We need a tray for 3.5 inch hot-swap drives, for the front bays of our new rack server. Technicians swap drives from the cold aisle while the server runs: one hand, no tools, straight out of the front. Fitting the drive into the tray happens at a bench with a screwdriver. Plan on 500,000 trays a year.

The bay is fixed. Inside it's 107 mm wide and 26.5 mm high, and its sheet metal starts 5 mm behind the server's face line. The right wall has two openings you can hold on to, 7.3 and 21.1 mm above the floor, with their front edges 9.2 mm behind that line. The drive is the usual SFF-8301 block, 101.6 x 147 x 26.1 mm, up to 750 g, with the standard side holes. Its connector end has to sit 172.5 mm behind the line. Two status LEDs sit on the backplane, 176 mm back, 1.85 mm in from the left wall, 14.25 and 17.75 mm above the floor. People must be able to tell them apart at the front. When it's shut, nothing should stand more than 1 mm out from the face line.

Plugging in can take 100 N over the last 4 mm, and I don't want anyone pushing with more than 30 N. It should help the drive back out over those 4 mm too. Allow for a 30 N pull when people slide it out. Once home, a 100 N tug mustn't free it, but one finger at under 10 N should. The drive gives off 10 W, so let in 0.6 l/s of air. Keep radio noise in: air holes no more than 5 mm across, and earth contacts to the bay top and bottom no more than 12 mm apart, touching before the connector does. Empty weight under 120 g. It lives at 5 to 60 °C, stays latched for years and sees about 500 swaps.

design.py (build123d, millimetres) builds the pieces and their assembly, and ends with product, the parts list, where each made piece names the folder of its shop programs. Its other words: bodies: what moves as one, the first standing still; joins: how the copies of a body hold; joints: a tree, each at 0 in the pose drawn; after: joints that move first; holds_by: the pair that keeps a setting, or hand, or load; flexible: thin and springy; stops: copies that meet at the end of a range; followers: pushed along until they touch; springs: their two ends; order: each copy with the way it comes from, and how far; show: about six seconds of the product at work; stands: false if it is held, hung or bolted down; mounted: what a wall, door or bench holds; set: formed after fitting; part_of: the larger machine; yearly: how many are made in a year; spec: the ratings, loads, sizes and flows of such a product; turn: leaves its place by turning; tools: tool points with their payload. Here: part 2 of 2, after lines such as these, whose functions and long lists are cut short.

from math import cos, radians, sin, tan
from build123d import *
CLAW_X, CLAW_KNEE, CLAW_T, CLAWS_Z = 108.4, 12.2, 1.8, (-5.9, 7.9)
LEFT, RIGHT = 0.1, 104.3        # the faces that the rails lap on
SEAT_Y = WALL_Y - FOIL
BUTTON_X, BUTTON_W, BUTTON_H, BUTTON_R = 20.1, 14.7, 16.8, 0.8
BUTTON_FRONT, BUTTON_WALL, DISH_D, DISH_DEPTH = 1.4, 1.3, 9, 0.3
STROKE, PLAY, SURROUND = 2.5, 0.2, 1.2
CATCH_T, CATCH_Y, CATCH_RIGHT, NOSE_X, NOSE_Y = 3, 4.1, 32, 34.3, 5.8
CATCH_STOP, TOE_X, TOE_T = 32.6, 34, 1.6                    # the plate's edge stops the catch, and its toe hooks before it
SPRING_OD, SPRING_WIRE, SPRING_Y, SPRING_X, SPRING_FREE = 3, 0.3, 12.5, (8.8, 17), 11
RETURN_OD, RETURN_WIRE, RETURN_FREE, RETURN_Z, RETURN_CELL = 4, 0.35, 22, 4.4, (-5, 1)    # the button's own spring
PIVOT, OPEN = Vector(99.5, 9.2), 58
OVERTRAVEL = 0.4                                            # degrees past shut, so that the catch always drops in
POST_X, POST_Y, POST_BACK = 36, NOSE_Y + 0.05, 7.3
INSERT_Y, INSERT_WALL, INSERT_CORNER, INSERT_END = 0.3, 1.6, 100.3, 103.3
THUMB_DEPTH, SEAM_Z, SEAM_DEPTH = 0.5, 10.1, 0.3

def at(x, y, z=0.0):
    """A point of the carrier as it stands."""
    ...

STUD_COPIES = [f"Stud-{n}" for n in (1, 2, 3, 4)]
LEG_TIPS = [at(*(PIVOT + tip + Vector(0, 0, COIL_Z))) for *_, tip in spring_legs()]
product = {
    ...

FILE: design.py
    "pieces": {
        "Front channel": {"folder": "front_channel", "material": "steel DC01", "finish": "zinc steel", "set": True},
        "Left rail": {"folder": "left_rail", "material": "steel DC01", "finish": "zinc steel"},
        "Right rail": {"folder": "right_rail", "material": "steel DC01", "finish": "zinc steel"},
        "Finger strip": {"folder": "finger_strip", "material": "stainless spring steel 301", "finish": "stainless steel", "flexible": True},
        "Health pipe": {"folder": "health_pipe", "material": "PC", "finish": "clear", "set": True},
        "Activity pipe": {"folder": "activity_pipe", "material": "PC", "finish": "clear", "set": True},
        "Pipe guide": {"folder": "pipe_guide", "material": "PC-ABS V0", "finish": "black plastic", "set": True},
        "Housing": {"folder": "housing", "material": "PC-ABS V0", "finish": "#2c2b2e plastic", "set": True},
        "Status window": {"folder": "status_window", "material": "PC", "finish": "#38373b plastic"},
        "Button": {"folder": "button", "material": "PC-ABS V0", "finish": "#2c2b2e plastic"},
        "Catch": {"folder": "catch", "material": "acetal (POM)", "finish": "black plastic"},
        "Catch spring": {"folder": "catch_spring", "material": "stainless spring steel 301", "finish": "stainless steel"},
        "Button spring": {"folder": "button_spring", "material": "stainless spring steel 301", "finish": "stainless steel"},
        "Lever frame": {"folder": "lever_frame", "material": "zinc", "finish": "nickel"},     # the nickel lies on a copper strike
        "Lever insert": {"folder": "lever_insert", "material": "PC-ABS V0", "finish": "#2c2b2e plastic"},
        "Stud": {"folder": "stud", "material": "cold-heading steel C10C", "finish": "#77767a paint"},
        "Drive label": {"folder": "drive_label", "material": "PET", "finish": "#38373b plastic"},
        "Lever spring": {"folder": "lever_spring", "material": "stainless spring steel 301", "finish": "stainless steel", "flexible": True},
        "Pivot pin": {"folder": "pivot_pin", "material": "cold-heading steel C10C", "finish": "zinc steel", "set": True},
    },
    "bodies": {"carrier": ["Front channel-1"], "button": ["Button-1"], "catch": ["Catch-1"],
               "lever": ["Lever frame-1", "Lever insert-1", "Drive label-1", *STUD_COPIES]},
    "joins": [
        ["Left rail-1", "Front channel-1", "weld"],     # laser lap welds along both lips and the tab
        ["Right rail-1", "Front channel-1", "weld"],    # laser lap welds along both lips and the rim, which carry the pivot's load
        ["Housing-1", "Front channel-1", "stake"],
        ["Housing-1", "Front channel-1", "snap"],
        ["Front channel-1", "Finger strip-1", "stake"],
        *[[copy, "Left rail-1", "stake"] for copy in ("Pipe guide-1", "Health pipe-1", "Activity pipe-1")],
        ["Pivot pin-1", "Front channel-1", "stake"],
        ["Status window-1", "Housing-1", "glue"],
        ["Drive label-1", "Lever insert-1", "glue"],
        *[[copy, piece, "press"] for copy in STUD_COPIES for piece in ("Lever frame-1", "Lever insert-1")],     # knurled and set warm
    ],
    "joints": [
        {"name": "button", "type": "slide", "on": "carrier", "moves": "button", "at": at(BUTTON_X, 0), "axis": [0, 1, 0], "range": [0, STROKE]},
        {"name": "catch", "type": "slide", "on": "carrier", "moves": "catch", "at": at(SPRING_X[1], SPRING_Y), "axis": [-1, 0, 0], "range": [0, STROKE]},
        {"name": "lever", "type": "hinge", "on": "carrier", "moves": "lever", "at": at(PIVOT.X, PIVOT.Y), "axis": [0, 0, 1], "range": [-OVERTRAVEL, OPEN],
         "after": {"button": STROKE}, "holds_by": ["Catch-1", "Lever frame-1"]},
    ],
    "followers": [{"joint": "catch", "between": ["Catch-1", "Button-1", "Lever frame-1"], "toward": -1}],
    "stops": [
        {"joint": "button", "at": 0, "between": ["Button-1", "Housing-1"]},
        {"joint": "button", "at": STROKE, "between": ["Button-1", "Finger strip-1"]},
        {"joint": "catch", "at": 0, "between": ["Catch-1", "Housing-1"]},
        {"joint": "lever", "at": -OVERTRAVEL, "between": ["Lever frame-1", "Housing-1"]},
        {"joint": "lever", "at": OPEN, "between": ["Lever frame-1", "Right rail-1"]},
    ],
    "springs": [
        {"copy": "Catch spring-1", "from": ["carrier", at(SPRING_X[0], SPRING_Y)], "to": ["catch", at(SPRING_X[1], SPRING_Y)]},
        {"copy": "Button spring-1", "from": ["carrier", at(BUTTON_X, SEAT_Y, RETURN_Z)], "to": ["button", at(BUTTON_X, BUTTON_FRONT, RETURN_Z)]},
        {"copy": "Lever spring-1", "from": ["lever", LEG_TIPS[0]], "to": ["carrier", LEG_TIPS[1]]},
    ],
    "order": [
        {"put": ["Front channel-1"]},
        {"put": ["Left rail-1"], "from": [-1, 0, 0], "travel": 10},
        {"put": ["Right rail-1"], "from": [1, 0, 0], "travel": 10},
        {"put": ["Finger strip-1"], "from": [0, -1, 0], "travel": 20},
        {"put": ["Pipe guide-1"], "from": [1, 0, 0], "travel": 10},
        {"group": "pipes", "steps": [{"put": ["Health pipe-1"]}, {"put": ["Activity pipe-1"], "from": [0, 0, -1], "travel": 10}]},    # as a pair, in a nest
        {"put": ["@pipes"], "path": [[1.4, 0, 0], [0, -180, 0]]},
        {"group": "bezel", "steps": [
            {"put": ["Housing-1"]},
            {"put": ["Button-1"], "from": [0, 1, 0], "travel": 25},
            {"group": "latch", "steps": [{"put": ["Catch-1"]}, {"put": ["Catch spring-1"], "from": [-1, 0, 0], "travel": 12}]},
            {"put": ["@latch"], "path": [[CATCH_STOP - NOSE_X - PLAY, 0, 0], [0, 25, 0]]},     # in against its spring, which then hooks the toe
            {"put": ["Button spring-1"], "from": [0, 1, 0], "travel": 25}]},
        {"put": ["@bezel"], "from": [0, -1, 0], "travel": 25},
        {"group": "handle", "steps": [
            {"put": ["Lever frame-1"]},
            {"put": ["Lever insert-1"], "from": [0, -1, 0], "travel": 12},
            {"put": STUD_COPIES[:2], "from": [0, 0, 1], "travel": 8},
            {"put": STUD_COPIES[2:], "from": [0, 0, -1], "travel": 8},
            {"put": ["Lever spring-1"], "from": [0, 1, 0], "travel": 12}]},     # on a slave pin, which the pivot pin drives out
        {"put": ["@handle"], "turn": {"at": at(PIVOT.X, PIVOT.Y), "axis": [0, 0, 1], "angle": OPEN}, "from": [0, -1, 0], "travel": 25},
        {"put": ["Pivot pin-1"], "from": [0, 0, 1], "travel": 30},
        {"put": ["Status window-1", "Drive label-1"], "from": [0, -1, 0], "travel": 5},
    ],
    "show": [
        {"move": {"button": STROKE}, "seconds": 0.8},
        {"move": {"lever": OPEN}, "seconds": 1.2},
        {"move": {"button": 0}, "seconds": 0.8},
        {"move": {"lever": 4}, "seconds": 1.6},
        {"move": {"lever": 0}, "seconds": 1.4},
    ],
    # The rails are screwed to the drive and slide in the server's bay, where the claws hold the carrier
    "stands": False, "mounted": ["Left rail-1", "Right rail-1"], "part_of": "rack server",
    "spec": {
        "mates": [["Right rail-1", "drive 3.5 bay"]],
        "swap": {"pull": [0, -1, 0], "grip": "Lever frame-1", "release": "button", "tools": False},
        "air": {"in": [0, -1, 0], "watts": 10, "rise": 15},
        "loads": [{"on": "Lever insert-1", "newtons": 30, "way": [0, 1, 0], "at": at(POST_X - 2, INSERT_Y + THUMB_DEPTH)},
                  {"on": "Lever frame-1", "newtons": 100, "way": [0, 1, 0], "at": at(RIGHT + 2, PIVOT.Y, CLAWS_Z[1])}, {"joint": "button", "newtons": 10}],
    },
}
